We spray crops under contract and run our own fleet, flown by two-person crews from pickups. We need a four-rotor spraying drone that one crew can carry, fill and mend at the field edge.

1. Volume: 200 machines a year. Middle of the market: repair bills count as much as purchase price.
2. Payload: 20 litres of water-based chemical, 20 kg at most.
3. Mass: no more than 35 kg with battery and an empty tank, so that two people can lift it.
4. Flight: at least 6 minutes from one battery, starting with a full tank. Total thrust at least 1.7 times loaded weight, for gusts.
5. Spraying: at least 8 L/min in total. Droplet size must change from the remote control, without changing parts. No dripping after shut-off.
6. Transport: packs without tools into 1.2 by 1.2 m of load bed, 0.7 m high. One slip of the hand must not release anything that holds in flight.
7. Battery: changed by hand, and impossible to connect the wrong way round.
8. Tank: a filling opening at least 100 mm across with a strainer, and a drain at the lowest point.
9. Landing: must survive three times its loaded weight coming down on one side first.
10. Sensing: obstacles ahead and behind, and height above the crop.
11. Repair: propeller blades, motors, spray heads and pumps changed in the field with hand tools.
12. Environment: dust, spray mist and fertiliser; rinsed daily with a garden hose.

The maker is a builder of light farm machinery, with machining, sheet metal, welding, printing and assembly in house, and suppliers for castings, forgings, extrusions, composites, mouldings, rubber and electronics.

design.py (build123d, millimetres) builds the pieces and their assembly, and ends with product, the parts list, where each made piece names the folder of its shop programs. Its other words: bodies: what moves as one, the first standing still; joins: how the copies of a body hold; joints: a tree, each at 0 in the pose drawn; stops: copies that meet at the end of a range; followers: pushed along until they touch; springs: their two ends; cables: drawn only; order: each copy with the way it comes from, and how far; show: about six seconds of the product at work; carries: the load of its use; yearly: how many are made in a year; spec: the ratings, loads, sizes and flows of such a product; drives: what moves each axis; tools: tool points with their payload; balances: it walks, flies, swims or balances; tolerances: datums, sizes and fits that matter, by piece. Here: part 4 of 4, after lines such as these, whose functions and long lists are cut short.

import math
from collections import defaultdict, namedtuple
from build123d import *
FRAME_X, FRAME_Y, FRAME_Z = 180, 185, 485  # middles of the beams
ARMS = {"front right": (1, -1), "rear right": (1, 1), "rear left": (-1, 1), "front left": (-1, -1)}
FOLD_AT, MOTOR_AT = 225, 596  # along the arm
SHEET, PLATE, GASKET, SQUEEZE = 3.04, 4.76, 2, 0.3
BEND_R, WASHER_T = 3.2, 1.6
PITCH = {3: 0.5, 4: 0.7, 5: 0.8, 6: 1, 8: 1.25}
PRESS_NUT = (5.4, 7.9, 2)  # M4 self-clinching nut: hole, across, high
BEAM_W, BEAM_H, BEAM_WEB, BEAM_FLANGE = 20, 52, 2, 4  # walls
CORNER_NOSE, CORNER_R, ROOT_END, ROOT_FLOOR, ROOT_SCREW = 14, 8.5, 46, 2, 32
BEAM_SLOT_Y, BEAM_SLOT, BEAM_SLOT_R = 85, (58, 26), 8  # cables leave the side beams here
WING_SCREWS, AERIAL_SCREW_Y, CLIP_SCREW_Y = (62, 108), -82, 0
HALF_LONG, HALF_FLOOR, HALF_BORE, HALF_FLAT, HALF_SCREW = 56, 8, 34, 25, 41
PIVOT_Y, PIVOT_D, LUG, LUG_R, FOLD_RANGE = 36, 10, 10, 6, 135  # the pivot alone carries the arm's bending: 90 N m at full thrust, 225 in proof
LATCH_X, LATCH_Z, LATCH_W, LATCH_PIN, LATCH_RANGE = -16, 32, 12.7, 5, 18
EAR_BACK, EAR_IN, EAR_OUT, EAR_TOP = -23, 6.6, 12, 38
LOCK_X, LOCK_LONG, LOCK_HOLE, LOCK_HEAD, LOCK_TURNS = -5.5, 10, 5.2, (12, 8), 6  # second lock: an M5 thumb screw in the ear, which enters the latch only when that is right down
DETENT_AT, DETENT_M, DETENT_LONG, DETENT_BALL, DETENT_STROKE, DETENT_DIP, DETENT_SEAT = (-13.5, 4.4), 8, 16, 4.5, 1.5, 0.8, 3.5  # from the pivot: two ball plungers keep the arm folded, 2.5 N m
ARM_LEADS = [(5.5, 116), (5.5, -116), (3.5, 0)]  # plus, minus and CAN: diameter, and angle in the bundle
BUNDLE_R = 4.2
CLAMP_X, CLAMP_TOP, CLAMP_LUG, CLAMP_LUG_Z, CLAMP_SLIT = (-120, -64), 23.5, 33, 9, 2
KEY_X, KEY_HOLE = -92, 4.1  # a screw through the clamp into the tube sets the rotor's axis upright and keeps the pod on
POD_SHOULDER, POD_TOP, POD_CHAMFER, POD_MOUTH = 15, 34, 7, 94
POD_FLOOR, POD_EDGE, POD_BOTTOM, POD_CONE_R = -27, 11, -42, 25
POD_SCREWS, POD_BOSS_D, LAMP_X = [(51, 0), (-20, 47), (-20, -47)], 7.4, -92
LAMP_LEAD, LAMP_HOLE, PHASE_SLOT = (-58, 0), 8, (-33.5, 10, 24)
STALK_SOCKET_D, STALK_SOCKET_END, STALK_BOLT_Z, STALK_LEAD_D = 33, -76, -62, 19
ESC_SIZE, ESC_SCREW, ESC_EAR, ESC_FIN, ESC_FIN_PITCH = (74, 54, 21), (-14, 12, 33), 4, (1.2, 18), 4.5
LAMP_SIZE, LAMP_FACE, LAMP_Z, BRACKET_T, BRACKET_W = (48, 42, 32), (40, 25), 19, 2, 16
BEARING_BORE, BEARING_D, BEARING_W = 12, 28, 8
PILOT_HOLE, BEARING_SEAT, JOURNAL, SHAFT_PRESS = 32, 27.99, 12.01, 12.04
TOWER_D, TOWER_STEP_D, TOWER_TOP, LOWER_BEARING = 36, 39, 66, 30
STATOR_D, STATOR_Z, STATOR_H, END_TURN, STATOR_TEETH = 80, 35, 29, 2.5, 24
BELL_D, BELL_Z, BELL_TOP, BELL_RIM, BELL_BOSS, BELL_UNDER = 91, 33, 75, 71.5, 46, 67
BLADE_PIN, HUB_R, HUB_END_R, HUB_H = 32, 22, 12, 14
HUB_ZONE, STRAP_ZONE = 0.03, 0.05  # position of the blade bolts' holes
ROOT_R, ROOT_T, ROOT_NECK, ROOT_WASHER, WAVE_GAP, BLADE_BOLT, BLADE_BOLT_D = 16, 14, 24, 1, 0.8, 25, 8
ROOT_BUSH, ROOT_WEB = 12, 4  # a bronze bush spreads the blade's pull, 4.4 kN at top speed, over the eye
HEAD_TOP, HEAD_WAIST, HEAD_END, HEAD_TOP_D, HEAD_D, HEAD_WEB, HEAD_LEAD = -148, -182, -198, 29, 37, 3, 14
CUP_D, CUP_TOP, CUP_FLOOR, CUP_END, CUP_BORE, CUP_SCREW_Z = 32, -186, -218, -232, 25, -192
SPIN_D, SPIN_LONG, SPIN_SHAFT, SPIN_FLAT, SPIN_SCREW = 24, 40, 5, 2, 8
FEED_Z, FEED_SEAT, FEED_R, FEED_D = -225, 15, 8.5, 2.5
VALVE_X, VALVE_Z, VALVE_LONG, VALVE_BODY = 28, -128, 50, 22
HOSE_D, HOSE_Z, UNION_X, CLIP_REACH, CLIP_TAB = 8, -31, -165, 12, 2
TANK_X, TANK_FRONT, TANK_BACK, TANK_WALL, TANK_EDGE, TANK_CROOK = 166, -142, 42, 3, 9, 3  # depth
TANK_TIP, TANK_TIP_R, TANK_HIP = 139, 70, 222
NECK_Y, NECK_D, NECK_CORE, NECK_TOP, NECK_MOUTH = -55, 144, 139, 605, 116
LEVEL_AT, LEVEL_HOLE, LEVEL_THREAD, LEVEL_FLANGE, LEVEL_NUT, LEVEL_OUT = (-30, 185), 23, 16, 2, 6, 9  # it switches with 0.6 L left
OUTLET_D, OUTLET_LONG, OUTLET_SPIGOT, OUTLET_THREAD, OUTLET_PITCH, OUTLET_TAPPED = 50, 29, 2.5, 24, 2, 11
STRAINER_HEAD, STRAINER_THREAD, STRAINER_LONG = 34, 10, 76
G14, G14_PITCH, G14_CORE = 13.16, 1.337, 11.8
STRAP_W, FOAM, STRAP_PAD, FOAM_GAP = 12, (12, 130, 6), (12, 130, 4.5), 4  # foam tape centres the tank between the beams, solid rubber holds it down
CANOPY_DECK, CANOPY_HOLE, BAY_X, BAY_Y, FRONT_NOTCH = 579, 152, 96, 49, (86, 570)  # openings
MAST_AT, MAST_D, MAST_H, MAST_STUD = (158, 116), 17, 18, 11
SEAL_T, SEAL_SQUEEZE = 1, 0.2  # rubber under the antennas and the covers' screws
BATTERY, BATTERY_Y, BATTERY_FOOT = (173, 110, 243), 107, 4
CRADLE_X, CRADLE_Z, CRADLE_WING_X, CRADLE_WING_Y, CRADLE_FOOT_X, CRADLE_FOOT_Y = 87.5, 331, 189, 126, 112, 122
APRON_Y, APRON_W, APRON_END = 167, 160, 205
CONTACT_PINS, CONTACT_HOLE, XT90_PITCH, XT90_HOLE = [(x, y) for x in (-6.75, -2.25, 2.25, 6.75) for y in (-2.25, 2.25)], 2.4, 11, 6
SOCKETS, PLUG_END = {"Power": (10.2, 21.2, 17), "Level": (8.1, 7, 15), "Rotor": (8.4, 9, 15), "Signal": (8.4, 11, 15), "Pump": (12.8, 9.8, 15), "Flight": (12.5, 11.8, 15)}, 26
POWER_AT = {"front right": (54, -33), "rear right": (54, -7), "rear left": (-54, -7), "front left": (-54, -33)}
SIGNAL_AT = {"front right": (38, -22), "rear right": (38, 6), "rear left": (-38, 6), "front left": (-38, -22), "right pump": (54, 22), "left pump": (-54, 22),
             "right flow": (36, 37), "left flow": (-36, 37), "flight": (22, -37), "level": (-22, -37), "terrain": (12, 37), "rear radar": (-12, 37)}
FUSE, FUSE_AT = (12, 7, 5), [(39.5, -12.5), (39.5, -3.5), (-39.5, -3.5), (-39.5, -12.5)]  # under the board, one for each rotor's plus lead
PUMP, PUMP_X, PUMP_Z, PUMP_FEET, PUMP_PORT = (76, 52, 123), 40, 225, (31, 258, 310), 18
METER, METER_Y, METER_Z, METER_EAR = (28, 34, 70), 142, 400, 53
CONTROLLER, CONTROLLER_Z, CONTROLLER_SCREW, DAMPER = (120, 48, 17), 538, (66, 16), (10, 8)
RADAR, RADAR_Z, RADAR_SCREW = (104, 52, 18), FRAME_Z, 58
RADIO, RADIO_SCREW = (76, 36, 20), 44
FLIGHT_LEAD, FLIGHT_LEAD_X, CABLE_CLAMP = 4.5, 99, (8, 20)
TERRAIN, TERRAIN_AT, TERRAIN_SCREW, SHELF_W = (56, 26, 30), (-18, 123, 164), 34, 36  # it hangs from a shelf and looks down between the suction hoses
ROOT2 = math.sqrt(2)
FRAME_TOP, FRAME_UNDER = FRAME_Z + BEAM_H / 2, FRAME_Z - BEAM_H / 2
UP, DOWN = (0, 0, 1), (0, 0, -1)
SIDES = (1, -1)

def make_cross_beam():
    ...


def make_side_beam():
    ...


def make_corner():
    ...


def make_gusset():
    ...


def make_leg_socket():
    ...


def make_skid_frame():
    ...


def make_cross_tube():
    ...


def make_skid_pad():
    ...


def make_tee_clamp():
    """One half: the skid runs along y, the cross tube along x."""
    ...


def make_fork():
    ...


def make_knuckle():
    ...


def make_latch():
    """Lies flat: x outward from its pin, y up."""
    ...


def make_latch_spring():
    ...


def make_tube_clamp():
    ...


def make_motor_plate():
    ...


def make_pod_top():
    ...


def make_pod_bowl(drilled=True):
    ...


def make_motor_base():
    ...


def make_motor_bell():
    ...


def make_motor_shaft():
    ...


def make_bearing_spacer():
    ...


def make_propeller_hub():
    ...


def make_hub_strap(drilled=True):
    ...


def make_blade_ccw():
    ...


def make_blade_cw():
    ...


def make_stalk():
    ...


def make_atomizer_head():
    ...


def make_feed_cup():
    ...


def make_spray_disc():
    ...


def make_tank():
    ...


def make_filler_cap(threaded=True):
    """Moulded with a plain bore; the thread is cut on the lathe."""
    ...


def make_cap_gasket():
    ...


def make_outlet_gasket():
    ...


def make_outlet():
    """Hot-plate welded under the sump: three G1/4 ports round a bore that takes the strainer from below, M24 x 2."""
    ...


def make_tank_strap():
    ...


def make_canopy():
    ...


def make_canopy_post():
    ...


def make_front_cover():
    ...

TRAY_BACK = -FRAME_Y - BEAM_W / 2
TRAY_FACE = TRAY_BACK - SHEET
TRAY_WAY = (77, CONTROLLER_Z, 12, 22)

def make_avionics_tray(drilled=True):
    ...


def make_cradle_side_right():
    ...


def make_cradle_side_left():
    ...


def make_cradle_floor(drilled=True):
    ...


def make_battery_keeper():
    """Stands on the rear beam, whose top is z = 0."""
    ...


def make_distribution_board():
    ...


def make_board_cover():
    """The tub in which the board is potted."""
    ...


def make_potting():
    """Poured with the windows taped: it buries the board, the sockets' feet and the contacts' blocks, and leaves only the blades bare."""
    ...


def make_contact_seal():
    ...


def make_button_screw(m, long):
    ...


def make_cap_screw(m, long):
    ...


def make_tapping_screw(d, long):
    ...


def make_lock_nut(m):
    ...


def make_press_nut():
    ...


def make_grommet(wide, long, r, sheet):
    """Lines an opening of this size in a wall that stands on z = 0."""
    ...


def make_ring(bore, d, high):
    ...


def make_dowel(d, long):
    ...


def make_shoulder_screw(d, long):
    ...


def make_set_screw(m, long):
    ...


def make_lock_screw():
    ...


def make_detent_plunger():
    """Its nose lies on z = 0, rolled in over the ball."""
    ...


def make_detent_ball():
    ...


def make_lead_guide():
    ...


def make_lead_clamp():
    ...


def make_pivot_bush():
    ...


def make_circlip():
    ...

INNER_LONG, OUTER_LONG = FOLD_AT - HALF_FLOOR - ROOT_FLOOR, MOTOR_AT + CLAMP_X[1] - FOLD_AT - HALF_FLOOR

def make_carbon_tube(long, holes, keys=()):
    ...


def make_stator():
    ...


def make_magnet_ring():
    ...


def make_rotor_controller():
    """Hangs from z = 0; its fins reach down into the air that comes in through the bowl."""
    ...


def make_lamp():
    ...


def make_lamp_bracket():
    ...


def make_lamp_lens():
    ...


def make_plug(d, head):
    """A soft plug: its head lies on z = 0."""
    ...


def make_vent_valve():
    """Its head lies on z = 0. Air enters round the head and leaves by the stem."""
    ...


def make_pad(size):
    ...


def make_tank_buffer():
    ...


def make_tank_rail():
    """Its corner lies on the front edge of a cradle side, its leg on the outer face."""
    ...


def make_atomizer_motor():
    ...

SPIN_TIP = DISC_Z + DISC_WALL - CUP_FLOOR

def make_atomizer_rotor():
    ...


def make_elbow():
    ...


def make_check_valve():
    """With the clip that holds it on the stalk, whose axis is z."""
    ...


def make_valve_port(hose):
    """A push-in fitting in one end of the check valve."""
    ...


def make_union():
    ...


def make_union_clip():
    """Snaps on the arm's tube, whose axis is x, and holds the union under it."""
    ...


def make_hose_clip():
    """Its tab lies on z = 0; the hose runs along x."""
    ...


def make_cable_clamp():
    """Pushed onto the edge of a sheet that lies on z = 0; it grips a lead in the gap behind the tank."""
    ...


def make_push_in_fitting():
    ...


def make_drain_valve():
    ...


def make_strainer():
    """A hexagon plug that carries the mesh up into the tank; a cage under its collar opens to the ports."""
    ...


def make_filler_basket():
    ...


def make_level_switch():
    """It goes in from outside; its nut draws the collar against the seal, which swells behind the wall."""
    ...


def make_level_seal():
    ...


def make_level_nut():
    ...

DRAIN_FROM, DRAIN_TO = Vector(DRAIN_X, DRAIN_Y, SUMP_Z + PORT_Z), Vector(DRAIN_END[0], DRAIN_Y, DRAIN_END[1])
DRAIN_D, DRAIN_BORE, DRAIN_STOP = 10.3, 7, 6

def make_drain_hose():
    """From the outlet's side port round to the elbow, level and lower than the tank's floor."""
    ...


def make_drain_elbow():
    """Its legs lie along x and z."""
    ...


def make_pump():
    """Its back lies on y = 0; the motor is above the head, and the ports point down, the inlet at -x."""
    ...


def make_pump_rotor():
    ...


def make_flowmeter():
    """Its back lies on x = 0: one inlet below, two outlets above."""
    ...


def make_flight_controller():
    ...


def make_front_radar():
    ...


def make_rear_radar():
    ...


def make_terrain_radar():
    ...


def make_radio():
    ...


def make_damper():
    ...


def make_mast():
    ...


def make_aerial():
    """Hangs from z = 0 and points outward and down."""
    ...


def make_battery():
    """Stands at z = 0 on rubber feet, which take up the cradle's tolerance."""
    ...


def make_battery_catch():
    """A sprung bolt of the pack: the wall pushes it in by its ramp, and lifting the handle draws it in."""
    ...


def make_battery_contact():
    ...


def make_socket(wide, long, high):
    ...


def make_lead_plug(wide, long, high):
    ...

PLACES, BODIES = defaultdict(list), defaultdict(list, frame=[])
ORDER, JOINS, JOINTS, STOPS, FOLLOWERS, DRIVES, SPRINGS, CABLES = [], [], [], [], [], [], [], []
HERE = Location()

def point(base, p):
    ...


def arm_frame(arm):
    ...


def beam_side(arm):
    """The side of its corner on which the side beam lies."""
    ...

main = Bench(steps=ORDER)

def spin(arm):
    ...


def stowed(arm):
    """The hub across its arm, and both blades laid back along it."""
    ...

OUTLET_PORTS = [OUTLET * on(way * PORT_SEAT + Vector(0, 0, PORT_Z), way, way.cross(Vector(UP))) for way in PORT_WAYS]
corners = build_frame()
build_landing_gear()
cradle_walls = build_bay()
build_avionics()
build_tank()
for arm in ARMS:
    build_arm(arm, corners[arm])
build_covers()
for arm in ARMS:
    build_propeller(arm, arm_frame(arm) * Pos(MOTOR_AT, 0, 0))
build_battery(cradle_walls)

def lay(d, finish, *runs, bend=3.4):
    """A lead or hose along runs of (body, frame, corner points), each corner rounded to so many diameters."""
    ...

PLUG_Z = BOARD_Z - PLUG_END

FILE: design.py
COIL_R, COIL_X, COIL_TURNS = 14, (16, FOLD_AT - 24), 3  # the leads lie in a coil in the inner tube, which pays out 85 mm as the arm folds
BLACK, RED, CLEAR_HOSE = "black rubber", "red rubber", "#b9cdc4 plastic"


def from_plug(at, low, dy=0):
    return [(at[0], BATTERY_Y + at[1] + dy, PLUG_Z), (at[0], BATTERY_Y + at[1] + dy, low)]


def fixed(*points):
    return "frame", HERE, points

def wire_arm(arm):
    (sx, sy), root, body, k = ARMS[arm], arm_frame(arm), f"{arm} arm", beam_side(arm)
    pod, esc = root * Pos(MOTOR_AT, 0, 0), (-ESC_SIZE[0] / 2, CLAMP_TOP - ESC_SIZE[2] / 2)
    plugs = ((RED, POWER_AT[arm], XT90_PITCH / 2, 268, 139), (BLACK, POWER_AT[arm], -XT90_PITCH / 2, 268, 139), (BLACK, SIGNAL_AT[arm], 0, 256, 132))
    for (d, angle), (finish, at, dy, low, down) in zip(ARM_LEADS, plugs):
        y = BATTERY_Y + at[1] + dy
        leave = y - dy * 0.45 - 1.5 * sy if d > 4 else BATTERY_Y + POWER_AT[arm][1] - 11 * sy
        place = lambda x, r, turn=0: Vector(x, k * r, 0).rotate(Axis.X, k * (angle + turn))
        (_, out, z), steps = Vector(0, 3.2, 0).rotate(Axis.X, angle), 6 * COIL_TURNS
        coil = [place(COIL_X[0] + (COIL_X[1] - COIL_X[0]) * n / steps, min(COIL_R, BUNDLE_R + 3.5 * min(n, steps - n)), 60 * n) for n in range(steps + 1)]
        lay(d, finish, fixed(*from_plug(at, low, dy), (sx * down, y, low), (sx * down, leave, FRAME_Z + z), (sx * (FRAME_X + out), leave, FRAME_Z + z)),
            ("frame", root, [(out * ROOT2 - out, k * out, z), *coil]), (body, root, [place(FOLD_AT, BUNDLE_R), place(FOLD_AT + 20, BUNDLE_R)]),
            (body, pod, [place(CLAMP_X[1], BUNDLE_R), place(esc[0], BUNDLE_R) + Vector(0, 0, esc[1] - 2)]))
    for y in (-6, 0, 6):  # phases
        lay(4, BLACK, (body, pod, [(PHASE_SLOT[0], y, CLAMP_TOP - 5), (PHASE_SLOT[0], y, STATOR_Z - END_TURN)]))
    lay(4, BLACK, (body, pod, [(5, 0, CLAMP_TOP - ESC_SIZE[2]), (5, 0, STALK_BOLT_Z - 30), (0, 0, HEAD_TOP), (0, 0, CUP_FLOOR + SPIN_LONG)]))
    if sy > 0:
        back = Vector(1, sx, 0) / ROOT2
        start = Vector(LAMP_X, 0, POD_TOP + 24) + back * (LAMP_SIZE[1] / 2)
        lay(2.5, BLACK, (body, pod, [start, start + back * 12, (*LAMP_LEAD, POD_TOP + 24), (*LAMP_LEAD, 17), (esc[0], 0, 17)]))
    meter = (sx * (CRADLE_X + SHEET + METER[0] + 10), METER_Y + 8 * sy, METER_Z + 22)
    along_side = [(sx * 192, meter[1], meter[2]), (sx * 192, 50, FRAME_UNDER - 6), (sx * 192, -30, FRAME_UNDER - 6), (sx * 197, AERIAL_SCREW_Y, FRAME_UNDER + 5)] if sy < 0 else [(sx * 165, meter[1], meter[2])]
    lay(HOSE_D, CLEAR_HOSE, fixed(meter, *along_side), ("frame", root, [(10, 46 * k, -36), (85, 14 * k, HOSE_Z), (FOLD_AT - 80, CLIP_REACH, HOSE_Z), (FOLD_AT - 25, CLIP_REACH, HOSE_Z)]),
        (body, root, [(FOLD_AT + 25, 20, HOSE_Z - 14)]),
        (body, pod, [(UNION_X - 45, 0, HOSE_Z), (UNION_X + 30, 0, HOSE_Z), (-70, -48 * sx, HOSE_Z - 1), *[Vector(64, 0, POD_FLOOR).rotate(Axis.Z, -a * sx) for a in (100, 70, 40)], (VALVE_X + 22, 0, -48), (VALVE_X, 0, -78), (VALVE_X, 0, VALVE_Z + VALVE_LONG / 2 - 10)]))
    lay(6, CLEAR_HOSE, (body, pod, [(VALVE_X, 0, VALVE_Z - VALVE_LONG / 2 + 10), (VALVE_X, 0, FEED_Z + 6)]))


def wire_side(k, side):
    port_y, port_z, meter_x = APRON_Y + SHEET + PUMP[1] / 2, PUMP_Z - 12, k * (CRADLE_X + SHEET + METER[0] - 7.5)
    port, inlet = OUTLET_PORTS[k < 0], k * PUMP_X - PUMP_PORT
    lay(10, CLEAR_HOSE, fixed(point(port, (0, 0, 10)), point(port, (0, 0, 45 if k > 0 else 90)), (inlet, port_y, DRAIN_FROM.Z), (inlet, port_y, port_z + 10)))
    outlet = k * PUMP_X + PUMP_PORT
    lay(HOSE_D, CLEAR_HOSE, fixed((outlet, port_y, port_z + 10), (outlet, port_y, 85), (meter_x + k * 25, METER_Y, 85), (meter_x, METER_Y, 290), (meter_x, METER_Y, METER_Z - METER[2] / 2 - 12)))
    y = BATTERY_Y + SIGNAL_AT[f"{side} pump"][1]
    lay(4.5, BLACK, fixed(*from_plug(SIGNAL_AT[f"{side} pump"], 272), (k * 90, y, 272), (k * 90, port_y, 290), (k * 90, port_y, 330), (k * (PUMP_X + PUMP[1] / 2 - 2), port_y, 330)))
    y = BATTERY_Y + SIGNAL_AT[f"{side} flow"][1]
    lay(3.5, BLACK, fixed(*from_plug(SIGNAL_AT[f"{side} flow"], 260), (k * 100, y + 12, 260), (k * 100, y + 12, METER_Z - METER[2] / 2)))
    mast, radio = k * MAST_AT[0], TRAY_BACK + RADIO[2] / 2
    lay(2.5, BLACK, fixed((mast, MAST_AT[1], CANOPY_DECK + SEAL_T - MAST_STUD), (mast, MAST_AT[1], 556), (k * 99, 40, 564), (k * 99, -150, 564), (k * 70, radio, 550), (k * RADIO[0] / 2, radio, 550)))
    lay(2.5, BLACK, fixed((k * (FRAME_X + 9), AERIAL_SCREW_Y - 8, 448), (k * 186, -112, 448), (k * 150, -154, 448), (k * 88, -160, 448), (k * 88, -160, 526), (k * 60, radio, 526), (k * RADIO[0] / 2, radio, 526)))


def wire_centre():
    way, side, unit = TRAY_WAY[0], CONTROLLER[0] / 2, TRAY_FACE - DAMPER[1] - 7
    gap = (TANK_BACK + BATTERY_Y - BATTERY[1] / 2) / 2
    lay(FLIGHT_LEAD, BLACK, fixed(*from_plug(SIGNAL_AT["flight"], 244), *[(FLIGHT_LEAD_X, *at) for at in ((gap, 244), (gap, 555), (-145, 555))], (way, -176, CONTROLLER_Z), (way, unit, CONTROLLER_Z), (side, unit, CONTROLLER_Z)))
    lay(3.5, BLACK, fixed((-side, unit, CONTROLLER_Z + 4), (-way, unit, CONTROLLER_Z + 4), (-way, TRAY_BACK + 14, CONTROLLER_Z + 4), (-RADIO[0] / 2, TRAY_BACK + 14, CONTROLLER_Z + 4)))
    lay(3.5, BLACK, fixed((-RADAR[0] / 2, unit, RADAR_Z + 18), (-way, unit - 2, RADAR_Z + 18), (-way, unit - 2, CONTROLLER_Z - 6), (-side, unit - 2, CONTROLLER_Z - 6)))
    lay(3.5, BLACK, fixed(*from_plug(SIGNAL_AT["level"], 250), (LEVEL_AT[0], 70, LEVEL_AT[1]), (LEVEL_AT[0], TANK_BACK + LEVEL_OUT, LEVEL_AT[1])))
    low = TERRAIN_AT[2] - TERRAIN[2] / 3
    lay(3.5, BLACK, fixed(*from_plug(SIGNAL_AT["terrain"], low), (TERRAIN_AT[0] + TERRAIN[1] / 2, BATTERY_Y + SIGNAL_AT["terrain"][1], low)))
    lay(3.5, BLACK, fixed(*from_plug(SIGNAL_AT["rear radar"], 250), (-88, 160, 250), (-88, 160, 300), (-92, 180, 370), (-50, 204, 420), (-50, 204, FRAME_Z - RADAR[1] / 2)))


for arm in ARMS:
    wire_arm(arm)
wire_side(1, "right")
wire_side(-1, "left")
wire_centre()


def copies(piece, shape):
    return [place * shape for place in PLACES[piece]]


if __name__ == "__main__":
    assembly = Compound(children=[
        *copies("Cross beam", make_cross_beam()),  # Cross beam
        *copies("Side beam", make_side_beam()),  # Side beam
        *copies("Corner", make_corner()),  # Corner
        *copies("Gusset", make_gusset()),  # Gusset
        *copies("Skid frame", make_skid_frame()),  # Skid frame
        *copies("Skid pad", make_skid_pad()),  # Skid pad
        *copies("Leg socket", make_leg_socket()),  # Leg socket
        *copies("Cross tube", make_cross_tube()),  # Cross tube
        *copies("Tee clamp", make_tee_clamp()),  # Tee clamp
        *copies("Fork", make_fork()),  # Fork
        *copies("Knuckle", make_knuckle()),  # Knuckle
        *copies("Latch", make_latch()),  # Latch
        *copies("Latch spring", make_latch_spring()),  # Latch spring
        *copies("Tube clamp", make_tube_clamp()),  # Tube clamp
        *copies("Motor plate", make_motor_plate()),  # Motor plate
        *copies("Pod top", make_pod_top()),  # Pod top
        *copies("Pod bowl", make_pod_bowl()),  # Pod bowl
        *copies("Motor base", make_motor_base()),  # Motor base
        *copies("Motor bell", make_motor_bell()),  # Motor bell
        *copies("Motor shaft", make_motor_shaft()),  # Motor shaft
        *copies("Bearing spacer", make_bearing_spacer()),  # Bearing spacer
        *copies("Propeller hub", make_propeller_hub()),  # Propeller hub
        *copies("Hub strap", make_hub_strap()),  # Hub strap
        *copies("Blade ccw", make_blade_ccw()),  # Blade ccw
        *copies("Blade cw", make_blade_cw()),  # Blade cw
        *copies("Stalk", make_stalk()),  # Stalk
        *copies("Atomizer head", make_atomizer_head()),  # Atomizer head
        *copies("Feed cup", make_feed_cup()),  # Feed cup
        *copies("Spray disc", make_spray_disc()),  # Spray disc
        *copies("Tank", make_tank()),  # Tank
        *copies("Filler cap", make_filler_cap()),  # Filler cap
        *copies("Cap gasket", make_cap_gasket()),  # Cap gasket
        *copies("Outlet gasket", make_outlet_gasket()),  # Outlet gasket
        *copies("Outlet", make_outlet()),  # Outlet
        *copies("Tank strap", make_tank_strap()),  # Tank strap
        *copies("Canopy", make_canopy()),  # Canopy
        *copies("Canopy post", make_canopy_post()),  # Canopy post
        *copies("Front cover", make_front_cover()),  # Front cover
        *copies("Avionics tray", make_avionics_tray()),  # Avionics tray
        *copies("Cradle side right", make_cradle_side_right()),  # Cradle side right
        *copies("Cradle side left", make_cradle_side_left()),  # Cradle side left
        *copies("Cradle floor", make_cradle_floor()),  # Cradle floor
        *copies("Battery keeper", make_battery_keeper()),  # Battery keeper
        *copies("Distribution board", make_distribution_board()),  # Distribution board
        *copies("Board cover", make_board_cover()),  # Board cover
        *copies("Contact seal", make_contact_seal()),  # Contact seal
        *copies("Inner tube", make_carbon_tube(INNER_LONG, (ROOT_SCREW - ROOT_FLOOR, FOLD_AT - HALF_SCREW - ROOT_FLOOR))),  # Inner tube
        *copies("Outer tube", make_carbon_tube(OUTER_LONG, (HALF_SCREW - HALF_FLOOR,), (OUTER_LONG + KEY_X - CLAMP_X[1],))),  # Outer tube
        *copies("Pivot screw", make_shoulder_screw(PIVOT_D, 2 * HALF_FLAT)),  # Pivot screw
        *copies("Blade bolt", make_shoulder_screw(BLADE_BOLT_D, BLADE_BOLT)),  # Blade bolt
        *copies("Pivot bush", make_pivot_bush()),  # Pivot bush
        *copies("Blade bush", make_ring(BLADE_BOLT_D + 0.05, ROOT_BUSH, ROOT_T)),  # Blade bush
        *copies("Blade washer", make_ring(8.4, 22, ROOT_WASHER)),  # Blade washer
        *copies("Wave washer", make_ring(8.4, 16, 0.5)),  # Wave washer
        *copies("Washer M8", make_ring(8.4, 16, WASHER_T)),  # Washer M8
        *copies("Set screw M5x10", make_set_screw(5, 10)),  # Set screw M5x10
        *copies("Latch pin", make_dowel(LATCH_PIN, 2 * EAR_OUT)),  # Latch pin
        *copies("Lock screw", make_lock_screw()),  # Lock screw
        *copies("Detent plunger", make_detent_plunger()),  # Detent plunger
        *copies("Detent ball", make_detent_ball()),  # Detent ball
        *copies("Bearing inner ring", make_ring(BEARING_BORE, 17.1, BEARING_W)),  # Bearing inner ring
        *copies("Bearing outer ring", make_ring(17.3, BEARING_D, BEARING_W)),  # Bearing outer ring
        *copies("Spacer ring", make_ring(BEARING_BORE + 0.1, 16, BELL_UNDER - TOWER_TOP)),  # Spacer ring
        *copies("Circlip", make_circlip()),  # Circlip
        *copies("Stator", make_stator()),  # Stator
        *copies("Magnet ring", make_magnet_ring()),  # Magnet ring
        *copies("Rotor controller", make_rotor_controller()),  # Rotor controller
        *copies("Lamp", make_lamp()),  # Lamp
        *copies("Lamp bracket", make_lamp_bracket()),  # Lamp bracket
        *copies("Lamp lens", make_lamp_lens()),  # Lamp lens
        *copies("Press nut", make_press_nut()),  # Press nut
        *copies("Beam grommet", make_grommet(*BEAM_SLOT, BEAM_SLOT_R, BEAM_WEB)),  # Beam grommet
        *copies("Phase grommet", make_grommet(*PHASE_SLOT[1:], PHASE_SLOT[1] / 2, PLATE)),  # Phase grommet
        *copies("Lamp grommet", make_grommet(LAMP_HOLE, LAMP_HOLE, LAMP_HOLE / 2, PLATE)),  # Lamp grommet
        *copies("Head grommet", make_grommet(HEAD_LEAD, HEAD_LEAD, HEAD_LEAD / 2, HEAD_WEB)),  # Head grommet
        *copies("Tray grommet", make_grommet(*TRAY_WAY[2:], TRAY_WAY[2] / 2, SHEET)),  # Tray grommet
        *copies("Lead guide", make_lead_guide()),  # Lead guide
        *copies("Lead clamp", make_lead_clamp()),  # Lead clamp
        *copies("Union clip", make_union_clip()),  # Union clip
        *copies("Drain hose", make_drain_hose()),  # Drain hose
        *copies("Drain tail", make_ring(DRAIN_BORE, DRAIN_D, (DRAIN_TO - DRAIN_FROM).length - DRAIN_STOP)),  # Drain tail
        *copies("Drain elbow", make_drain_elbow()),  # Drain elbow
        *copies("Level nut", make_level_nut()),  # Level nut
        *copies("Level seal", make_level_seal()),  # Level seal
        *copies("Blanking plug", make_plug(5.2, 8)),  # Blanking plug
        *copies("Vent valve", make_vent_valve()),  # Vent valve
        *copies("Foam pad", make_pad(FOAM)),  # Foam pad
        *copies("Strap pad", make_pad(STRAP_PAD)),  # Strap pad
        *copies("Tank rail", make_tank_rail()),  # Tank rail
        *copies("Tank buffer", make_tank_buffer()),  # Tank buffer
        *copies("Atomizer motor", make_atomizer_motor()),  # Atomizer motor
        *copies("Atomizer rotor", make_atomizer_rotor()),  # Atomizer rotor
        *copies("Elbow", make_elbow()),  # Elbow
        *copies("Check valve", make_check_valve()),  # Check valve
        *copies("Valve inlet", make_valve_port(HOSE_D)),  # Valve inlet
        *copies("Valve outlet", make_valve_port(6)),  # Valve outlet
        *copies("Hose union", make_union()),  # Hose union
        *copies("Hose clip", make_hose_clip()),  # Hose clip
        *copies("Cable clamp", make_cable_clamp()),  # Cable clamp
        *copies("Push-in fitting", make_push_in_fitting()),  # Push-in fitting
        *copies("Drain valve", make_drain_valve()),  # Drain valve
        *copies("Strainer", make_strainer()),  # Strainer
        *copies("Filler basket", make_filler_basket()),  # Filler basket
        *copies("Level switch", make_level_switch()),  # Level switch
        *copies("Pump", make_pump()),  # Pump
        *copies("Pump rotor", make_pump_rotor()),  # Pump rotor
        *copies("Flowmeter", make_flowmeter()),  # Flowmeter
        *copies("Flight controller", make_flight_controller()),  # Flight controller
        *copies("Front radar", make_front_radar()),  # Front radar
        *copies("Rear radar", make_rear_radar()),  # Rear radar
        *copies("Terrain radar", make_terrain_radar()),  # Terrain radar
        *copies("Radio", make_radio()),  # Radio
        *copies("Damper", make_damper()),  # Damper
        *copies("Satellite antenna", make_mast()),  # Satellite antenna
        *copies("Aerial", make_aerial()),  # Aerial
        *copies("Canopy washer", make_ring(5, 10, SEAL_T)),  # Canopy washer
        *copies("Antenna seal", make_ring(6, MAST_D, SEAL_T)),  # Antenna seal
        *copies("Sealing washer", make_ring(3, 6.5, SEAL_T)),  # Sealing washer
        *copies("Battery", make_battery()),  # Battery
        *copies("Battery catch", make_battery_catch()),  # Battery catch
        *copies("Battery contact", make_battery_contact()),  # Battery contact
        *copies("Rotor fuse", make_pad(FUSE)),  # Rotor fuse
        *copies("Potting", make_potting()),  # Potting
        *copies("Power socket", make_socket(*SOCKETS["Power"])),  # Power socket
        *copies("Power plug", make_lead_plug(*SOCKETS["Power"])),  # Power plug
        *copies("Signal socket", make_socket(*SOCKETS["Signal"])),  # Signal socket
        *copies("Signal plug", make_lead_plug(*SOCKETS["Signal"])),  # Signal plug
        *copies("Level socket", make_socket(*SOCKETS["Level"])),  # Level socket
        *copies("Level plug", make_lead_plug(*SOCKETS["Level"])),  # Level plug
        *copies("Rotor socket", make_socket(*SOCKETS["Rotor"])),  # Rotor socket
        *copies("Rotor plug", make_lead_plug(*SOCKETS["Rotor"])),  # Rotor plug
        *copies("Pump socket", make_socket(*SOCKETS["Pump"])),  # Pump socket
        *copies("Pump plug", make_lead_plug(*SOCKETS["Pump"])),  # Pump plug
        *copies("Flight socket", make_socket(*SOCKETS["Flight"])),  # Flight socket
        *copies("Flight plug", make_lead_plug(*SOCKETS["Flight"])),  # Flight plug
        *copies("Button screw M3x10", make_button_screw(3, 10)),  # Button screw M3x10
        *copies("Button screw M3x6", make_button_screw(3, 6)),  # Button screw M3x6
        *copies("Button screw M3x8", make_button_screw(3, 8)),  # Button screw M3x8
        *copies("Button screw M4x10", make_button_screw(4, 10)),  # Button screw M4x10
        *copies("Button screw M4x12", make_button_screw(4, 12)),  # Button screw M4x12
        *copies("Button screw M4x30", make_button_screw(4, 30)),  # Button screw M4x30
        *copies("Button screw M4x35", make_button_screw(4, 35)),  # Button screw M4x35
        *copies("Button screw M4x40", make_button_screw(4, 40)),  # Button screw M4x40
        *copies("Button screw M4x6", make_button_screw(4, 6)),  # Button screw M4x6
        *copies("Button screw M4x8", make_button_screw(4, 8)),  # Button screw M4x8
        *copies("Button screw M5x10", make_button_screw(5, 10)),  # Button screw M5x10
        *copies("Button screw M5x12", make_button_screw(5, 12)),  # Button screw M5x12
        *copies("Button screw M5x16", make_button_screw(5, 16)),  # Button screw M5x16
        *copies("Button screw M5x20", make_button_screw(5, 20)),  # Button screw M5x20
        *copies("Button screw M5x40", make_button_screw(5, 40)),  # Button screw M5x40
        *copies("Cap screw M3x10", make_cap_screw(3, 10)),  # Cap screw M3x10
        *copies("Cap screw M4x10", make_cap_screw(4, 10)),  # Cap screw M4x10
        *copies("Cap screw M4x12", make_cap_screw(4, 12)),  # Cap screw M4x12
        *copies("Cap screw M4x16", make_cap_screw(4, 16)),  # Cap screw M4x16
        *copies("Cap screw M4x22", make_cap_screw(4, 22)),  # Cap screw M4x22
        *copies("Cap screw M4x8", make_cap_screw(4, 8)),  # Cap screw M4x8
        *copies("Cap screw M5x16", make_cap_screw(5, 16)),  # Cap screw M5x16
        *copies("Cap screw M5x20", make_cap_screw(5, 20)),  # Cap screw M5x20
        *copies("Lock nut M4", make_lock_nut(4)),  # Lock nut M4
        *copies("Lock nut M5", make_lock_nut(5)),  # Lock nut M5
        *copies("Lock nut M6", make_lock_nut(6)),  # Lock nut M6
        *copies("Lock nut M8", make_lock_nut(8)),  # Lock nut M8
        *copies("Tapping screw 2.9x9.5", make_tapping_screw(2.9, 9.5)),  # Tapping screw 2.9x9.5
        *copies("Tapping screw 4.2x13", make_tapping_screw(4.2, 13)),  # Tapping screw 4.2x13
    ])


def thread(male, d, start, end, pitch=None):
    return {"male": male, "d": d, "pitch": pitch or PITCH[d], "from": list(start), "to": list(end)}


BLACK_METAL, GREY_METAL, CARBON = "#17181a anodised", "#46464a anodised", "#1c1e21 plastic"
BLACK_PLASTIC, WHITE_PLASTIC, BLUE_PLASTIC, BLADE_PLASTIC = "#18191b plastic", "#f4f5f8 plastic", "#2f4fd0 plastic", "#1d2132 plastic"
MOTOR = "frameless air-cooled outrunner motor 80 x 29, open stator with epoxy-dipped class H coils, and magnet ring, 95 rpm/V, 54 V 1600 W"
LAMP = "LED lamp 12 V 10 W, IP67"
DETENT = "ball plunger M8 x 16, stainless, heavy spring 38 to 68 N, with locking patch"
SPINNER = "sealed brushless atomizer motor 24 x 40, 54 V 60 W, 16000 rpm"
CHECK_VALVE = "diaphragm check valve 0.5 bar, push-in 8 to 6 mm, with clip for a 25.4 mm tube"
PACK = "lithium flight battery 14 cells 51.8 V 20 Ah, 400 A peak, with switch, fuse, protection, thermistor, keyed guides, sprung catches and a lock hole in its back"
PUMP_UNIT = "brushless diaphragm pump with motor and controller, 44 to 61 V 60 W, 5 L/min, 3.5 bar, push-in ports 10 and 8 mm, IP67"


def running(turns):
    """Rotors and discs after so many turns."""
    return {f"{arm} {part}": 360 * turns * rate for arm in ARMS for part, rate in (("rotor", spin(arm)), ("disc", -2))}


ATOMIZER = arm_frame("front right") * Pos(MOTOR_AT, 0, 0)
SHOW = [
    {"move": running(2), "seconds": 1.2},
    {"move": {**running(8), "right pump": 2160, "left pump": 2160}, "seconds": 2, "steady": True},
    {"move": {**{f"{arm} rotor": 360 * 8 * spin(arm) + stowed(arm)[f"{arm} rotor"] for arm in ARMS}, **{f"{arm} lock": 360 * LOCK_TURNS for arm in ARMS}}, "seconds": 0.6},
    {"move": {**{name: angle for arm in ARMS for name, angle in stowed(arm).items() if "blade" in name}, **{f"{arm} latch": LATCH_RANGE for arm in ARMS}}, "seconds": 1},
    {"move": {f"{arm} arm": FOLD_RANGE for arm in ARMS}, "seconds": 1.6},
]

product = {
    "name": "Agricultural spraying quadcopter",
    "yearly": 200,
    "pieces": {
        "Cross beam": {"folder": "cross_beam", "material": "aluminium 6061-T6", "finish": GREY_METAL},
        "Side beam": {"folder": "side_beam", "material": "aluminium 6061-T6", "finish": GREY_METAL},
        "Corner": {"folder": "corner", "material": "aluminium 6061-T6", "finish": BLACK_METAL},
        "Gusset": {"folder": "gusset", "material": "aluminium 5052-H32", "finish": GREY_METAL},
        "Skid frame": {"folder": "skid_frame", "material": "aluminium 6061-T6", "finish": "black paint"},
        "Skid pad": {"folder": "skid_pad", "material": "rubber EPDM", "finish": "#23283a rubber"},
        "Leg socket": {"folder": "leg_socket", "material": "aluminium 6061-T6", "finish": BLACK_METAL},
        "Cross tube": {"folder": "cross_tube", "material": "aluminium 6061-T6", "finish": "black paint"},
        "Tee clamp": {"folder": "tee_clamp", "material": "PA6-GF30", "finish": BLACK_PLASTIC},
        "Fork": {"folder": "fork", "material": "aluminium 6061-T6", "finish": BLACK_METAL},
        "Knuckle": {"folder": "knuckle", "material": "aluminium 7075-T6", "finish": BLACK_METAL},  # its eye carries the arm's bending; cut from plate, the pivot through the thickness
        "Latch": {"folder": "latch", "material": "aluminium 7075-T6", "finish": BLACK_METAL},
        "Latch spring": {"folder": "latch_spring", "material": "stainless steel 304", "finish": "stainless steel"},
        "Tube clamp": {"folder": "tube_clamp", "material": "aluminium 6061-T6", "finish": BLACK_METAL},
        "Motor plate": {"folder": "motor_plate", "material": "aluminium 7075-T6", "finish": BLACK_METAL},
        "Pod top": {"folder": "pod_top", "material": "PA6-GF30", "finish": BLACK_PLASTIC},
        "Pod bowl": {"folder": "pod_bowl", "material": "PA6-GF30", "finish": BLACK_PLASTIC},
        "Motor base": {"folder": "motor_base", "material": "aluminium 6061-T6", "finish": BLACK_METAL},
        "Motor bell": {"folder": "motor_bell", "material": "aluminium 6061-T6", "finish": BLACK_METAL},
        "Motor shaft": {"folder": "motor_shaft", "material": "stainless steel 303", "finish": "stainless steel"},
        "Bearing spacer": {"folder": "bearing_spacer", "material": "aluminium 6061-T6", "finish": "aluminium"},
        "Propeller hub": {"folder": "propeller_hub", "material": "aluminium 7075-T6", "finish": BLACK_METAL},
        "Hub strap": {"folder": "hub_strap", "material": "aluminium 7075-T6", "finish": BLACK_METAL},
        "Blade ccw": {"folder": "blade_ccw", "material": "PA6-GF30", "finish": BLADE_PLASTIC},
        "Blade cw": {"folder": "blade_cw", "material": "PA6-GF30", "finish": BLADE_PLASTIC},
        "Stalk": {"folder": "stalk", "material": "aluminium 6061-T6", "finish": BLACK_METAL},
        "Atomizer head": {"folder": "atomizer_head", "material": "aluminium 6061-T6", "finish": BLACK_METAL},
        "Feed cup": {"folder": "feed_cup", "material": "aluminium 6061-T6", "finish": BLACK_METAL},
        "Spray disc": {"folder": "spray_disc", "material": "acetal (POM)", "finish": BLACK_PLASTIC},
        "Tank": {"folder": "tank", "material": "HDPE", "finish": "#d9e4e0 plastic"},
        "Filler cap": {"folder": "filler_cap", "material": "PP", "finish": "#2b2a31 plastic"},
        "Cap gasket": {"folder": "cap_gasket", "material": "foam", "finish": BLACK},
        "Outlet gasket": {"folder": "outlet_gasket", "material": "rubber EPDM", "finish": BLACK},
        "Outlet": {"folder": "outlet", "material": "HDPE", "finish": BLACK_PLASTIC},
        "Tank strap": {"folder": "tank_strap", "material": "aluminium 5052-H32", "finish": GREY_METAL},
        "Canopy": {"folder": "canopy", "material": "ASA", "finish": WHITE_PLASTIC},
        "Canopy post": {"folder": "canopy_post", "material": "aluminium 6061-T6", "finish": BLACK_METAL},
        "Front cover": {"folder": "front_cover", "material": "ASA", "finish": WHITE_PLASTIC},
        "Avionics tray": {"folder": "avionics_tray", "material": "aluminium 5052-H32", "finish": GREY_METAL},
        "Cradle side right": {"folder": "cradle_side_right", "material": "aluminium 5052-H32", "finish": BLACK_METAL},
        "Cradle side left": {"folder": "cradle_side_left", "material": "aluminium 5052-H32", "finish": BLACK_METAL},
        "Cradle floor": {"folder": "cradle_floor", "material": "aluminium 5052-H32", "finish": BLACK_METAL},
        "Battery keeper": {"folder": "battery_keeper", "material": "aluminium 6061-T6", "finish": BLACK_METAL},
        "Distribution board": {"folder": "distribution_board", "material": "FR4", "finish": "green plastic"},
        "Board cover": {"folder": "board_cover", "material": "ASA", "finish": BLACK_PLASTIC},
        "Contact seal": {"folder": "contact_seal", "material": "foam", "finish": BLACK},
        "Inner tube": {"bought": "roll-wrapped carbon tube 40 x 36, 215 long", "material": "carbon fibre", "finish": CARBON, "grams": 80},
        "Outer tube": {"bought": "roll-wrapped carbon tube 40 x 36, 299 long", "material": "carbon fibre", "finish": CARBON, "grams": 111},
        "Pivot screw": {"bought": "shoulder screw 10 x 50, M8, ISO 7379, 12.9, zinc flake coated", "material": "alloy steel 12.9", "finish": "zinc steel", "grams": 45, "threads": [thread(True, 8, (0, 0, -3.1), (0, 0, -13))]},
        "Blade bolt": {"bought": "shoulder screw 8 x 25, M6, ISO 7379, 12.9, zinc flake coated", "material": "alloy steel 12.9", "finish": "zinc steel", "grams": 17, "threads": [thread(True, 6, (0, 0, -2.6), (0, 0, -11))]},
        "Pivot bush": {"bought": "flanged composite bush 10 x 12 x 9, flange 18", "material": "steel lined with bronze and ptfe", "finish": "tin", "grams": 3.3},
        "Blade bush": {"bought": "plain bush 8 x 12 x 14", "material": "bronze", "finish": "bronze", "grams": 7},
        "Blade washer": {"bought": "ptfe thrust washer 8.4 x 22 x 1", "material": "ptfe", "finish": "white plastic", "grams": 0.7},
        "Wave washer": {"bought": "DIN137 M8"},
        "Washer M8": {"bought": "ISO7089 M8"},
        "Set screw M5x10": {"bought": "ISO4026 M5x10", "finish": "stainless steel"},
        "Latch pin": {"bought": "ISO2338 5x24"},
        "Lock screw": {"bought": "knurled thumb screw M5 x 10, head 12, with locking patch", "material": "stainless steel", "finish": "stainless steel", "grams": 8, "threads": [thread(True, 5, (0, 0, 0), (0, 0, -LOCK_LONG))]},
        "Detent plunger": {"bought": DETENT, "material": "stainless steel", "finish": "stainless steel", "grams": 3.6, "threads": [thread(True, DETENT_M, (0, 0, DETENT_LONG), (0, 0, 0))]},
        "Detent ball": {"bought": DETENT, "material": "hardened stainless steel", "finish": "stainless steel", "grams": 0.4},
        "Bearing inner ring": {"bought": "BEARING 6001"},
        "Bearing outer ring": {"bought": "BEARING 6001"},
        "Spacer ring": {"bought": "shim ring 12 x 16 x 1", "material": "stainless steel", "finish": "stainless steel", "grams": 0.7},
        "Circlip": {"bought": "shaft circlip DIN 471 12 x 1, groove 11.5 x 1.1, stainless", "material": "stainless spring steel", "finish": "stainless steel", "grams": 0.5},
        "Stator": {"bought": MOTOR, "material": "electrical steel and copper", "finish": "copper", "grams": 630},
        "Magnet ring": {"bought": MOTOR, "material": "steel and neodymium", "finish": "nickel", "grams": 215},
        "Rotor controller": {"bought": "potted field-oriented speed controller 61 V 80 A, 150 A for 10 s, CAN, finned, with atomizer and lamp outputs", "material": "aluminium and resin", "finish": BLACK_METAL, "grams": 197},
        "Lamp": {"bought": LAMP, "material": "aluminium", "finish": BLACK_METAL, "grams": 60, "threads": [thread(False, 3, (k * LAMP_SIZE[0] / 2, 0, LAMP_Z), (k * (LAMP_SIZE[0] / 2 - 6), 0, LAMP_Z)) for k in SIDES]},
        "Lamp bracket": {"bought": "U bracket sold with the 48 mm lamp", "material": "aluminium", "finish": BLACK_METAL, "grams": 8},
        "Lamp lens": {"bought": LAMP, "material": "PC", "finish": "#dfe3e6 plastic", "grams": 3},
        "Press nut": {"bought": "self-clinching nut M4 for a 5.4 mm hole", "material": "stainless steel", "finish": "stainless steel", "grams": 0.7, "threads": [thread(False, 4, (0, 0, -1.4), (0, 0, PRESS_NUT[2]))]},
        "Beam grommet": {"bought": "rubber cable grommet 58 x 26", "material": "rubber EPDM", "finish": BLACK, "grams": 1.5},
        "Phase grommet": {"bought": "oval rubber cable grommet 24 x 10", "material": "rubber EPDM", "finish": BLACK, "grams": 0.8},
        "Lamp grommet": {"bought": "rubber cable grommet 8", "material": "rubber EPDM", "finish": BLACK, "grams": 0.3},
        "Head grommet": {"bought": "rubber cable grommet 14", "material": "rubber EPDM", "finish": BLACK, "grams": 0.5},
        "Tray grommet": {"bought": "oval rubber cable grommet 22 x 12", "material": "rubber EPDM", "finish": BLACK, "grams": 0.6},
        "Lead guide": {"bought": "bell-mouthed cable bush 34 x 18 x 7", "material": "pa6", "finish": BLACK_PLASTIC, "grams": 5},
        "Lead clamp": {"bought": "three-hole strain-relief grommet for a 34 mm bore", "material": "rubber EPDM", "finish": BLACK, "grams": 9},
        "Union clip": {"bought": "twin snap clip for a 40 mm tube and a 14 mm fitting", "material": "pa6", "finish": BLACK_PLASTIC, "grams": 3},
        "Drain hose": {"bought": "polyurethane hose 10 x 7, 100 long", "material": "TPU", "finish": CLEAR_HOSE, "grams": 4.5},
        "Drain tail": {"bought": "polyurethane hose 10 x 7, 138 long", "material": "TPU", "finish": CLEAR_HOSE, "grams": 6.5},
        "Drain elbow": {"bought": "push-in union elbow, 10 mm tube, 10 bar", "material": "pom", "finish": BLUE_PLASTIC, "grams": 13},
        "Level nut": {"bought": "plastic thin nut M16 x 1.5", "material": "PP", "finish": "white plastic", "grams": 1.2, "threads": [thread(False, LEVEL_THREAD, (0, 0, 0), (0, 0, LEVEL_NUT), 1.5)]},
        "Level seal": {"bought": "compression seal for a 23 mm hole, sold for the float switch", "material": "rubber EPDM", "finish": BLACK, "grams": 5},
        "Blanking plug": {"bought": "rubber blanking plug for a 5 mm hole", "material": "rubber EPDM", "finish": BLACK, "grams": 0.2},
        "Vent valve": {"bought": "push-in tank breather valve for a 10 mm hole, lets in 15 L/min of air and keeps liquid in", "material": "silicone", "finish": "#1d2438 rubber", "grams": 3},
        "Foam pad": {"bought": "self-adhesive EPDM foam tape 12 x 6, 130 long", "material": "foam EPDM", "finish": BLACK, "grams": 1.3},
        "Strap pad": {"bought": "self-adhesive solid EPDM strip 12 x 4.5, 130 long", "material": "rubber EPDM", "finish": BLACK, "grams": 8},
        "Tank rail": {"bought": "self-adhesive EPDM edge profile 6 x 18, 155 long", "material": "rubber EPDM", "finish": BLACK, "grams": 15},
        "Tank buffer": {"bought": "rubber bump stop 15 x 30, with an M4 insert", "material": "rubber EPDM", "finish": BLACK, "grams": 8, "threads": [thread(False, 4, (0, 0, 0), (0, 0, 8))]},
        "Atomizer motor": {"bought": SPINNER, "material": "aluminium and copper", "finish": "aluminium", "grams": 70, "threads": [thread(False, 3, (0, k * SPIN_SCREW, 0), (0, k * SPIN_SCREW, 5.5)) for k in SIDES]},
        "Atomizer rotor": {"bought": SPINNER, "material": "stainless steel", "finish": "stainless steel", "grams": 22, "threads": [thread(False, 3, (0, 0, SPIN_TIP), (0, 0, SPIN_TIP + 8))]},
        "Elbow": {"bought": "push-in elbow M5, 6 mm tube, 10 bar", "material": "pbt", "finish": BLACK_PLASTIC, "grams": 6.4, "threads": [thread(True, 5, (0, 0, 0), (0, 0, -4))]},
        "Check valve": {"bought": CHECK_VALVE, "material": "pom", "finish": BLACK_PLASTIC, "grams": 11},
        "Valve inlet": {"bought": CHECK_VALVE, "material": "brass", "finish": "nickel", "grams": 8},
        "Valve outlet": {"bought": CHECK_VALVE, "material": "brass", "finish": "nickel", "grams": 6},
        "Hose union": {"bought": "push-in straight union, 8 mm tube, 10 bar", "material": "pom", "finish": BLUE_PLASTIC, "grams": 5},
        "Hose clip": {"bought": "nylon P-clip for 8 mm hose", "material": "pa6", "finish": BLACK_PLASTIC, "grams": 0.9},
        "Cable clamp": {"bought": "push-on edge cable clamp for 3 mm sheet and a 4.5 mm lead", "material": "pa6", "finish": BLACK_PLASTIC, "grams": 1},

        "Push-in fitting": {"bought": "push-in fitting G1/4 with O-ring and inner hexagon, 10 mm tube, straight, 10 bar", "material": "brass", "finish": "nickel", "grams": 28, "threads": [thread(True, G14, (0, 0, 0), (0, 0, -7), G14_PITCH)]},
        "Drain valve": {"bought": "push-in ball valve, 10 mm tube", "material": "pom", "finish": "#d5dad8 plastic", "grams": 18},
        "Strainer": {"bought": "screw-in plug strainer M24 x 2, 50 mesh, hexagon 24", "material": "PP and stainless mesh", "finish": BLACK_PLASTIC, "grams": 14, "threads": [thread(True, OUTLET_THREAD, (0, 0, 0), (0, 0, STRAINER_THREAD), OUTLET_PITCH)]},
        "Filler basket": {"bought": "filler basket strainer 115 x 70, 30 mesh", "material": "PP and stainless mesh", "finish": "white plastic", "grams": 38},
        "Level switch": {"bought": "side-entry float level switch for fitting from outside, reed contact 24 V, M16", "material": "PP", "finish": "white plastic", "grams": 14, "threads": [thread(True, LEVEL_THREAD, (0, 0, LEVEL_FLANGE), (0, 0, LEVEL_OUT), 1.5)]},
        "Pump": {"bought": PUMP_UNIT, "material": "nylon and aluminium", "finish": BLACK_PLASTIC, "grams": 540},
        "Pump rotor": {"bought": PUMP_UNIT, "material": "steel", "finish": "steel", "grams": 160},
        "Flowmeter": {"bought": "electromagnetic flowmeter 0.3 to 8 L/min, 12 V, CAN, one inlet and two outlets for 8 mm tube, IP67", "material": "pom", "finish": BLACK_PLASTIC, "grams": 85},
        "Flight controller": {"bought": "flight controller with gyroscopes, accelerometers and compass, 12 V 6 W, IP67", "material": "aluminium", "finish": GREY_METAL, "grams": 150},
        "Front radar": {"bought": "forward obstacle radar 24 GHz, 12 V 3 W, IP67", "material": "pc", "finish": BLACK_PLASTIC, "grams": 105},
        "Rear radar": {"bought": "rear obstacle radar 24 GHz, 12 V 3 W, IP67", "material": "pc", "finish": BLACK_PLASTIC, "grams": 120},
        "Terrain radar": {"bought": "terrain radar 79 GHz, 12 V 2 W, IP67", "material": "pc", "finish": BLACK_PLASTIC, "grams": 55},
        "Radio": {"bought": "RTK receiver and control radio, 12 V 4 W, IP67", "material": "aluminium", "finish": GREY_METAL, "grams": 75},
        "Damper": {"bought": "silicone gel vibration mount 10 x 8 M3, stud and tapped hole, 0.6 N/mm in shear", "material": "silicone rubber and steel", "finish": BLACK, "grams": 2, "threads": [thread(True, 3, (0, 0, 0), (0, 0, -4)), thread(False, 3, (0, 0, DAMPER[1]), (0, 0, DAMPER[1] - 4))]},
        "Satellite antenna": {"bought": "helical satellite antenna, its lead through an M6 stud", "material": "abs", "finish": BLACK_PLASTIC, "grams": 10, "threads": [thread(True, 6, (0, 0, 0), (0, 0, -MAST_STUD))]},
        "Aerial": {"bought": "2.4 GHz aerial with angled foot", "material": "abs", "finish": BLACK_PLASTIC, "grams": 22},
        "Canopy washer": {"bought": "rubber sealing washer M5, 5 x 10 x 1", "material": "rubber EPDM", "finish": BLACK, "grams": 0.07},
        "Antenna seal": {"bought": "rubber base seal of the satellite antenna, 17 x 1", "material": "rubber EPDM", "finish": BLACK, "grams": 0.2},
        "Sealing washer": {"bought": "rubber sealing washer M3, 3 x 6.5 x 1", "material": "rubber EPDM", "finish": BLACK, "grams": 0.03},
        "Battery": {"bought": PACK, "material": "lithium cells in a nylon case", "finish": "#26272b plastic", "grams": 7980},
        "Battery catch": {"bought": PACK, "material": "aluminium", "finish": BLACK_METAL, "grams": 5},
        "Battery contact": {"bought": "blade contact for boards, 60 V 250 A, 400 A for 10 s", "material": "copper", "finish": "tin", "grams": 16},
        "Rotor fuse": {"bought": "surface-mounted board fuse 100 A, 75 V DC, blows within 2 s at 400 A", "material": "ceramic and copper", "finish": "white plastic", "grams": 2},
        "Potting": {"bought": "soft two-part polyurethane potting compound, 0.2 L", "material": "polyurethane rubber", "finish": BLACK, "grams": 195},
        "Power socket": {"bought": "XT90 board socket 45 A, 90 A peak", "material": "pa6 and brass", "finish": "#e8a21c plastic", "grams": 7},
        "Power plug": {"bought": "XT90 plug 45 A, 90 A peak, with sealing boot", "material": "pa6 and brass", "finish": "#e8a21c plastic", "grams": 8},
        "Signal socket": {"bought": "sealed board socket JST JWPF, 4 poles, 100 V 3 A, IPX7", "material": "pbt and brass", "finish": "white plastic", "grams": 1.2},
        "Signal plug": {"bought": "sealed latching plug JST JWPF, 4 poles, 100 V 3 A, IPX7", "material": "pbt and brass", "finish": "white plastic", "grams": 1.4},
        "Level socket": {"bought": "sealed board socket JST JWPF, 2 poles, 100 V 3 A, IPX7", "material": "pbt and brass", "finish": "white plastic", "grams": 0.8},
        "Level plug": {"bought": "sealed latching plug JST JWPF, 2 poles, 100 V 3 A, IPX7", "material": "pbt and brass", "finish": "white plastic", "grams": 1.0},
        "Rotor socket": {"bought": "sealed board socket JST JWPF, 3 poles, 100 V 3 A, IPX7", "material": "pbt and brass", "finish": "white plastic", "grams": 1},
        "Rotor plug": {"bought": "sealed latching plug JST JWPF, 3 poles, 100 V 3 A, IPX7", "material": "pbt and brass", "finish": "white plastic", "grams": 1.2},
        "Pump socket": {"bought": "sealed board socket JST JWPF, 6 poles, 100 V 3 A, IPX7", "material": "pbt and brass", "finish": "white plastic", "grams": 1.7},
        "Pump plug": {"bought": "sealed latching plug JST JWPF, 6 poles, 100 V 3 A, IPX7", "material": "pbt and brass", "finish": "white plastic", "grams": 1.9},
        "Flight socket": {"bought": "sealed board socket JST JWPF, 8 poles, 100 V 3 A, IPX7", "material": "pbt and brass", "finish": "white plastic", "grams": 2},
        "Flight plug": {"bought": "sealed latching plug JST JWPF, 8 poles, 100 V 3 A, IPX7", "material": "pbt and brass", "finish": "white plastic", "grams": 2.2},
        "Button screw M3x10": {"bought": "ISO7380 M3x10", "finish": "stainless steel"},
        "Button screw M3x6": {"bought": "ISO7380 M3x6", "finish": "stainless steel"},
        "Button screw M3x8": {"bought": "ISO7380 M3x8", "finish": "stainless steel"},
        "Button screw M4x10": {"bought": "ISO7380 M4x10", "finish": "stainless steel"},
        "Button screw M4x12": {"bought": "ISO7380 M4x12", "finish": "stainless steel"},
        "Button screw M4x30": {"bought": "ISO7380 M4x30", "finish": "stainless steel"},
        "Button screw M4x35": {"bought": "ISO7380 M4x35", "finish": "stainless steel"},
        "Button screw M4x40": {"bought": "ISO7380 M4x40", "finish": "stainless steel"},
        "Button screw M4x6": {"bought": "ISO7380 M4x6", "finish": "stainless steel"},
        "Button screw M4x8": {"bought": "ISO7380 M4x8", "finish": "stainless steel"},
        "Button screw M5x10": {"bought": "ISO7380 M5x10", "finish": "stainless steel"},
        "Button screw M5x12": {"bought": "ISO7380 M5x12", "finish": "stainless steel"},
        "Button screw M5x16": {"bought": "ISO7380 M5x16", "finish": "stainless steel"},
        "Button screw M5x20": {"bought": "ISO7380 M5x20", "finish": "stainless steel"},
        "Button screw M5x40": {"bought": "ISO7380 M5x40", "finish": "stainless steel"},
        "Cap screw M3x10": {"bought": "ISO4762 M3x10", "finish": "stainless steel"},
        "Cap screw M4x10": {"bought": "ISO4762 M4x10", "finish": "stainless steel"},
        "Cap screw M4x12": {"bought": "ISO4762 M4x12", "finish": "stainless steel"},
        "Cap screw M4x16": {"bought": "ISO4762 M4x16", "finish": "stainless steel"},
        "Cap screw M4x22": {"bought": "ISO4762 M4x22", "finish": "stainless steel"},
        "Cap screw M4x8": {"bought": "ISO4762 M4x8", "finish": "stainless steel"},
        "Cap screw M5x16": {"bought": "ISO4762 M5x16", "finish": "stainless steel"},
        "Cap screw M5x20": {"bought": "ISO4762 M5x20", "finish": "stainless steel"},
        "Lock nut M4": {"bought": "ISO10511 M4", "finish": "stainless steel"},
        "Lock nut M5": {"bought": "ISO7040 M5", "finish": "stainless steel"},
        "Lock nut M6": {"bought": "ISO7040 M6", "finish": "stainless steel"},
        "Lock nut M8": {"bought": "ISO7040 M8", "finish": "stainless steel"},
        "Tapping screw 2.9x9.5": {"bought": "TAPPING 2.9x9.5", "finish": "stainless steel"},
        "Tapping screw 4.2x13": {"bought": "TAPPING 4.2x13", "finish": "stainless steel"},
    },
    "tolerances": {
        # Both blade bolts pass through the strap into their seats in the hub.
        "Hub strap": {"general": "ISO 2768-mK", "features": [{"at": [k * BLADE_PIN, 0, PLATE / 2], "size": "H7", "position": STRAP_ZONE} for k in SIDES]},
        "Propeller hub": {"general": "ISO 2768-mK", "features": [{"at": [k * BLADE_PIN, BLADE_BOLT_D / 2, HUB_H - 1], "size": "H9", "position": HUB_ZONE} for k in SIDES]},
        # The shaft stays tight in the bearings' inner rings and in the warm bell.
        "Motor shaft": {"general": "ISO 2768-mK", "features": [{"at": [JOURNAL / 2, 0, TOWER_TOP - BEARING_W / 2], "size": "h6"}, {"at": [SHAFT_PRESS / 2, 0, (BELL_UNDER + BELL_TOP) / 2], "size": "h6"}]},
    },
    "bodies": dict(BODIES),
    "joins": JOINS,
    "joints": JOINTS,
    "stops": STOPS,
    "followers": FOLLOWERS,
    "springs": SPRINGS,
    "drives": DRIVES,
    "tools": [{"on": "Tank-1", "at": [0, (TANK_FRONT + TANK_BACK) / 2, 350], "payload_kg": 20}],
    "carries": [{"on": ["Tank-1"], "newtons": 200}],
    "balances": True,
    # Rails. 51.8 V (58.8 full): battery, two blade contacts, board; 120 A in hover, 360 A for some seconds. The battery's own switch, fuse and protection cut it.
    #   Rotor controllers: 30 A each (89 peak), each behind a 100 A fuse on the board, an XT90 and two 10 AWG leads through beam, corner and fold; three phase leads to the stator (57 A, 110 peak).
    #   Atomizer motors (1.2 A) and rear lamps: outputs of their arm's rotor controller, one lead each.
    #   Pumps: 1.2 A each, each behind a 3 A fuse, a four-core lead with supply and CAN, on a six-pole plug that no 12 V unit has.
    # 12 V avionics, 0.85 A: two 100 V converters, each with its fuse and clamp, joined by diodes; either carries the flight controller and radio, and nothing else hangs on them.
    # 12 V payload, 0.75 A: a third converter, with a resetting fuse for each radar and flowmeter; the forward radar's supply passes through the flight controller's lead.
    # The rotor controllers have a CAN bus to themselves; pumps, flowmeters and radars share a second. The level switch pulls an input of the flight controller low.
    # Four coaxial leads reach the antennas.
    # There is no stop button: the remote control disarms all controllers over CAN, as does a lost link after landing.
    # The arms' leads are clamped in the knuckles and part at keyed plugs in the pods, the other units at plugs on their own tails; each lead is drawn in one length
    # A braided sleeve covers each arm's leads from the board to the knuckle
    "cables": CABLES,
    # Screws that have no lock nut and go into metal are fitted with medium threadlocker, which is not listed as a join
    "order": ORDER,
    "show": SHOW,
    "spec": {
        "grams": 31500,
        "volts": 51.8,
        "loads": [{"on": "Propeller hub-1", "newtons": 245, "way": UP},  # full thrust
                  {"on": "Outer tube-1", "newtons": 490, "way": UP, "at": point(ATOMIZER, (CLAMP_X[1], 0, 0))}],
        "flows": [{"of": "water", "bar": 0.05, "in": [0, NECK_Y, TANK_HIP], "out": point(OUTLET_PORTS[0], (0, 0, 15)), "bore": 3},
                  {"of": "water", "bar": 0.5, "in": point(ATOMIZER, (VALVE_X, 0, FEED_Z + 15)), "out": point(ATOMIZER, (FEED_R, 0, CUP_END + 1)), "bore": 2}],
    },
}
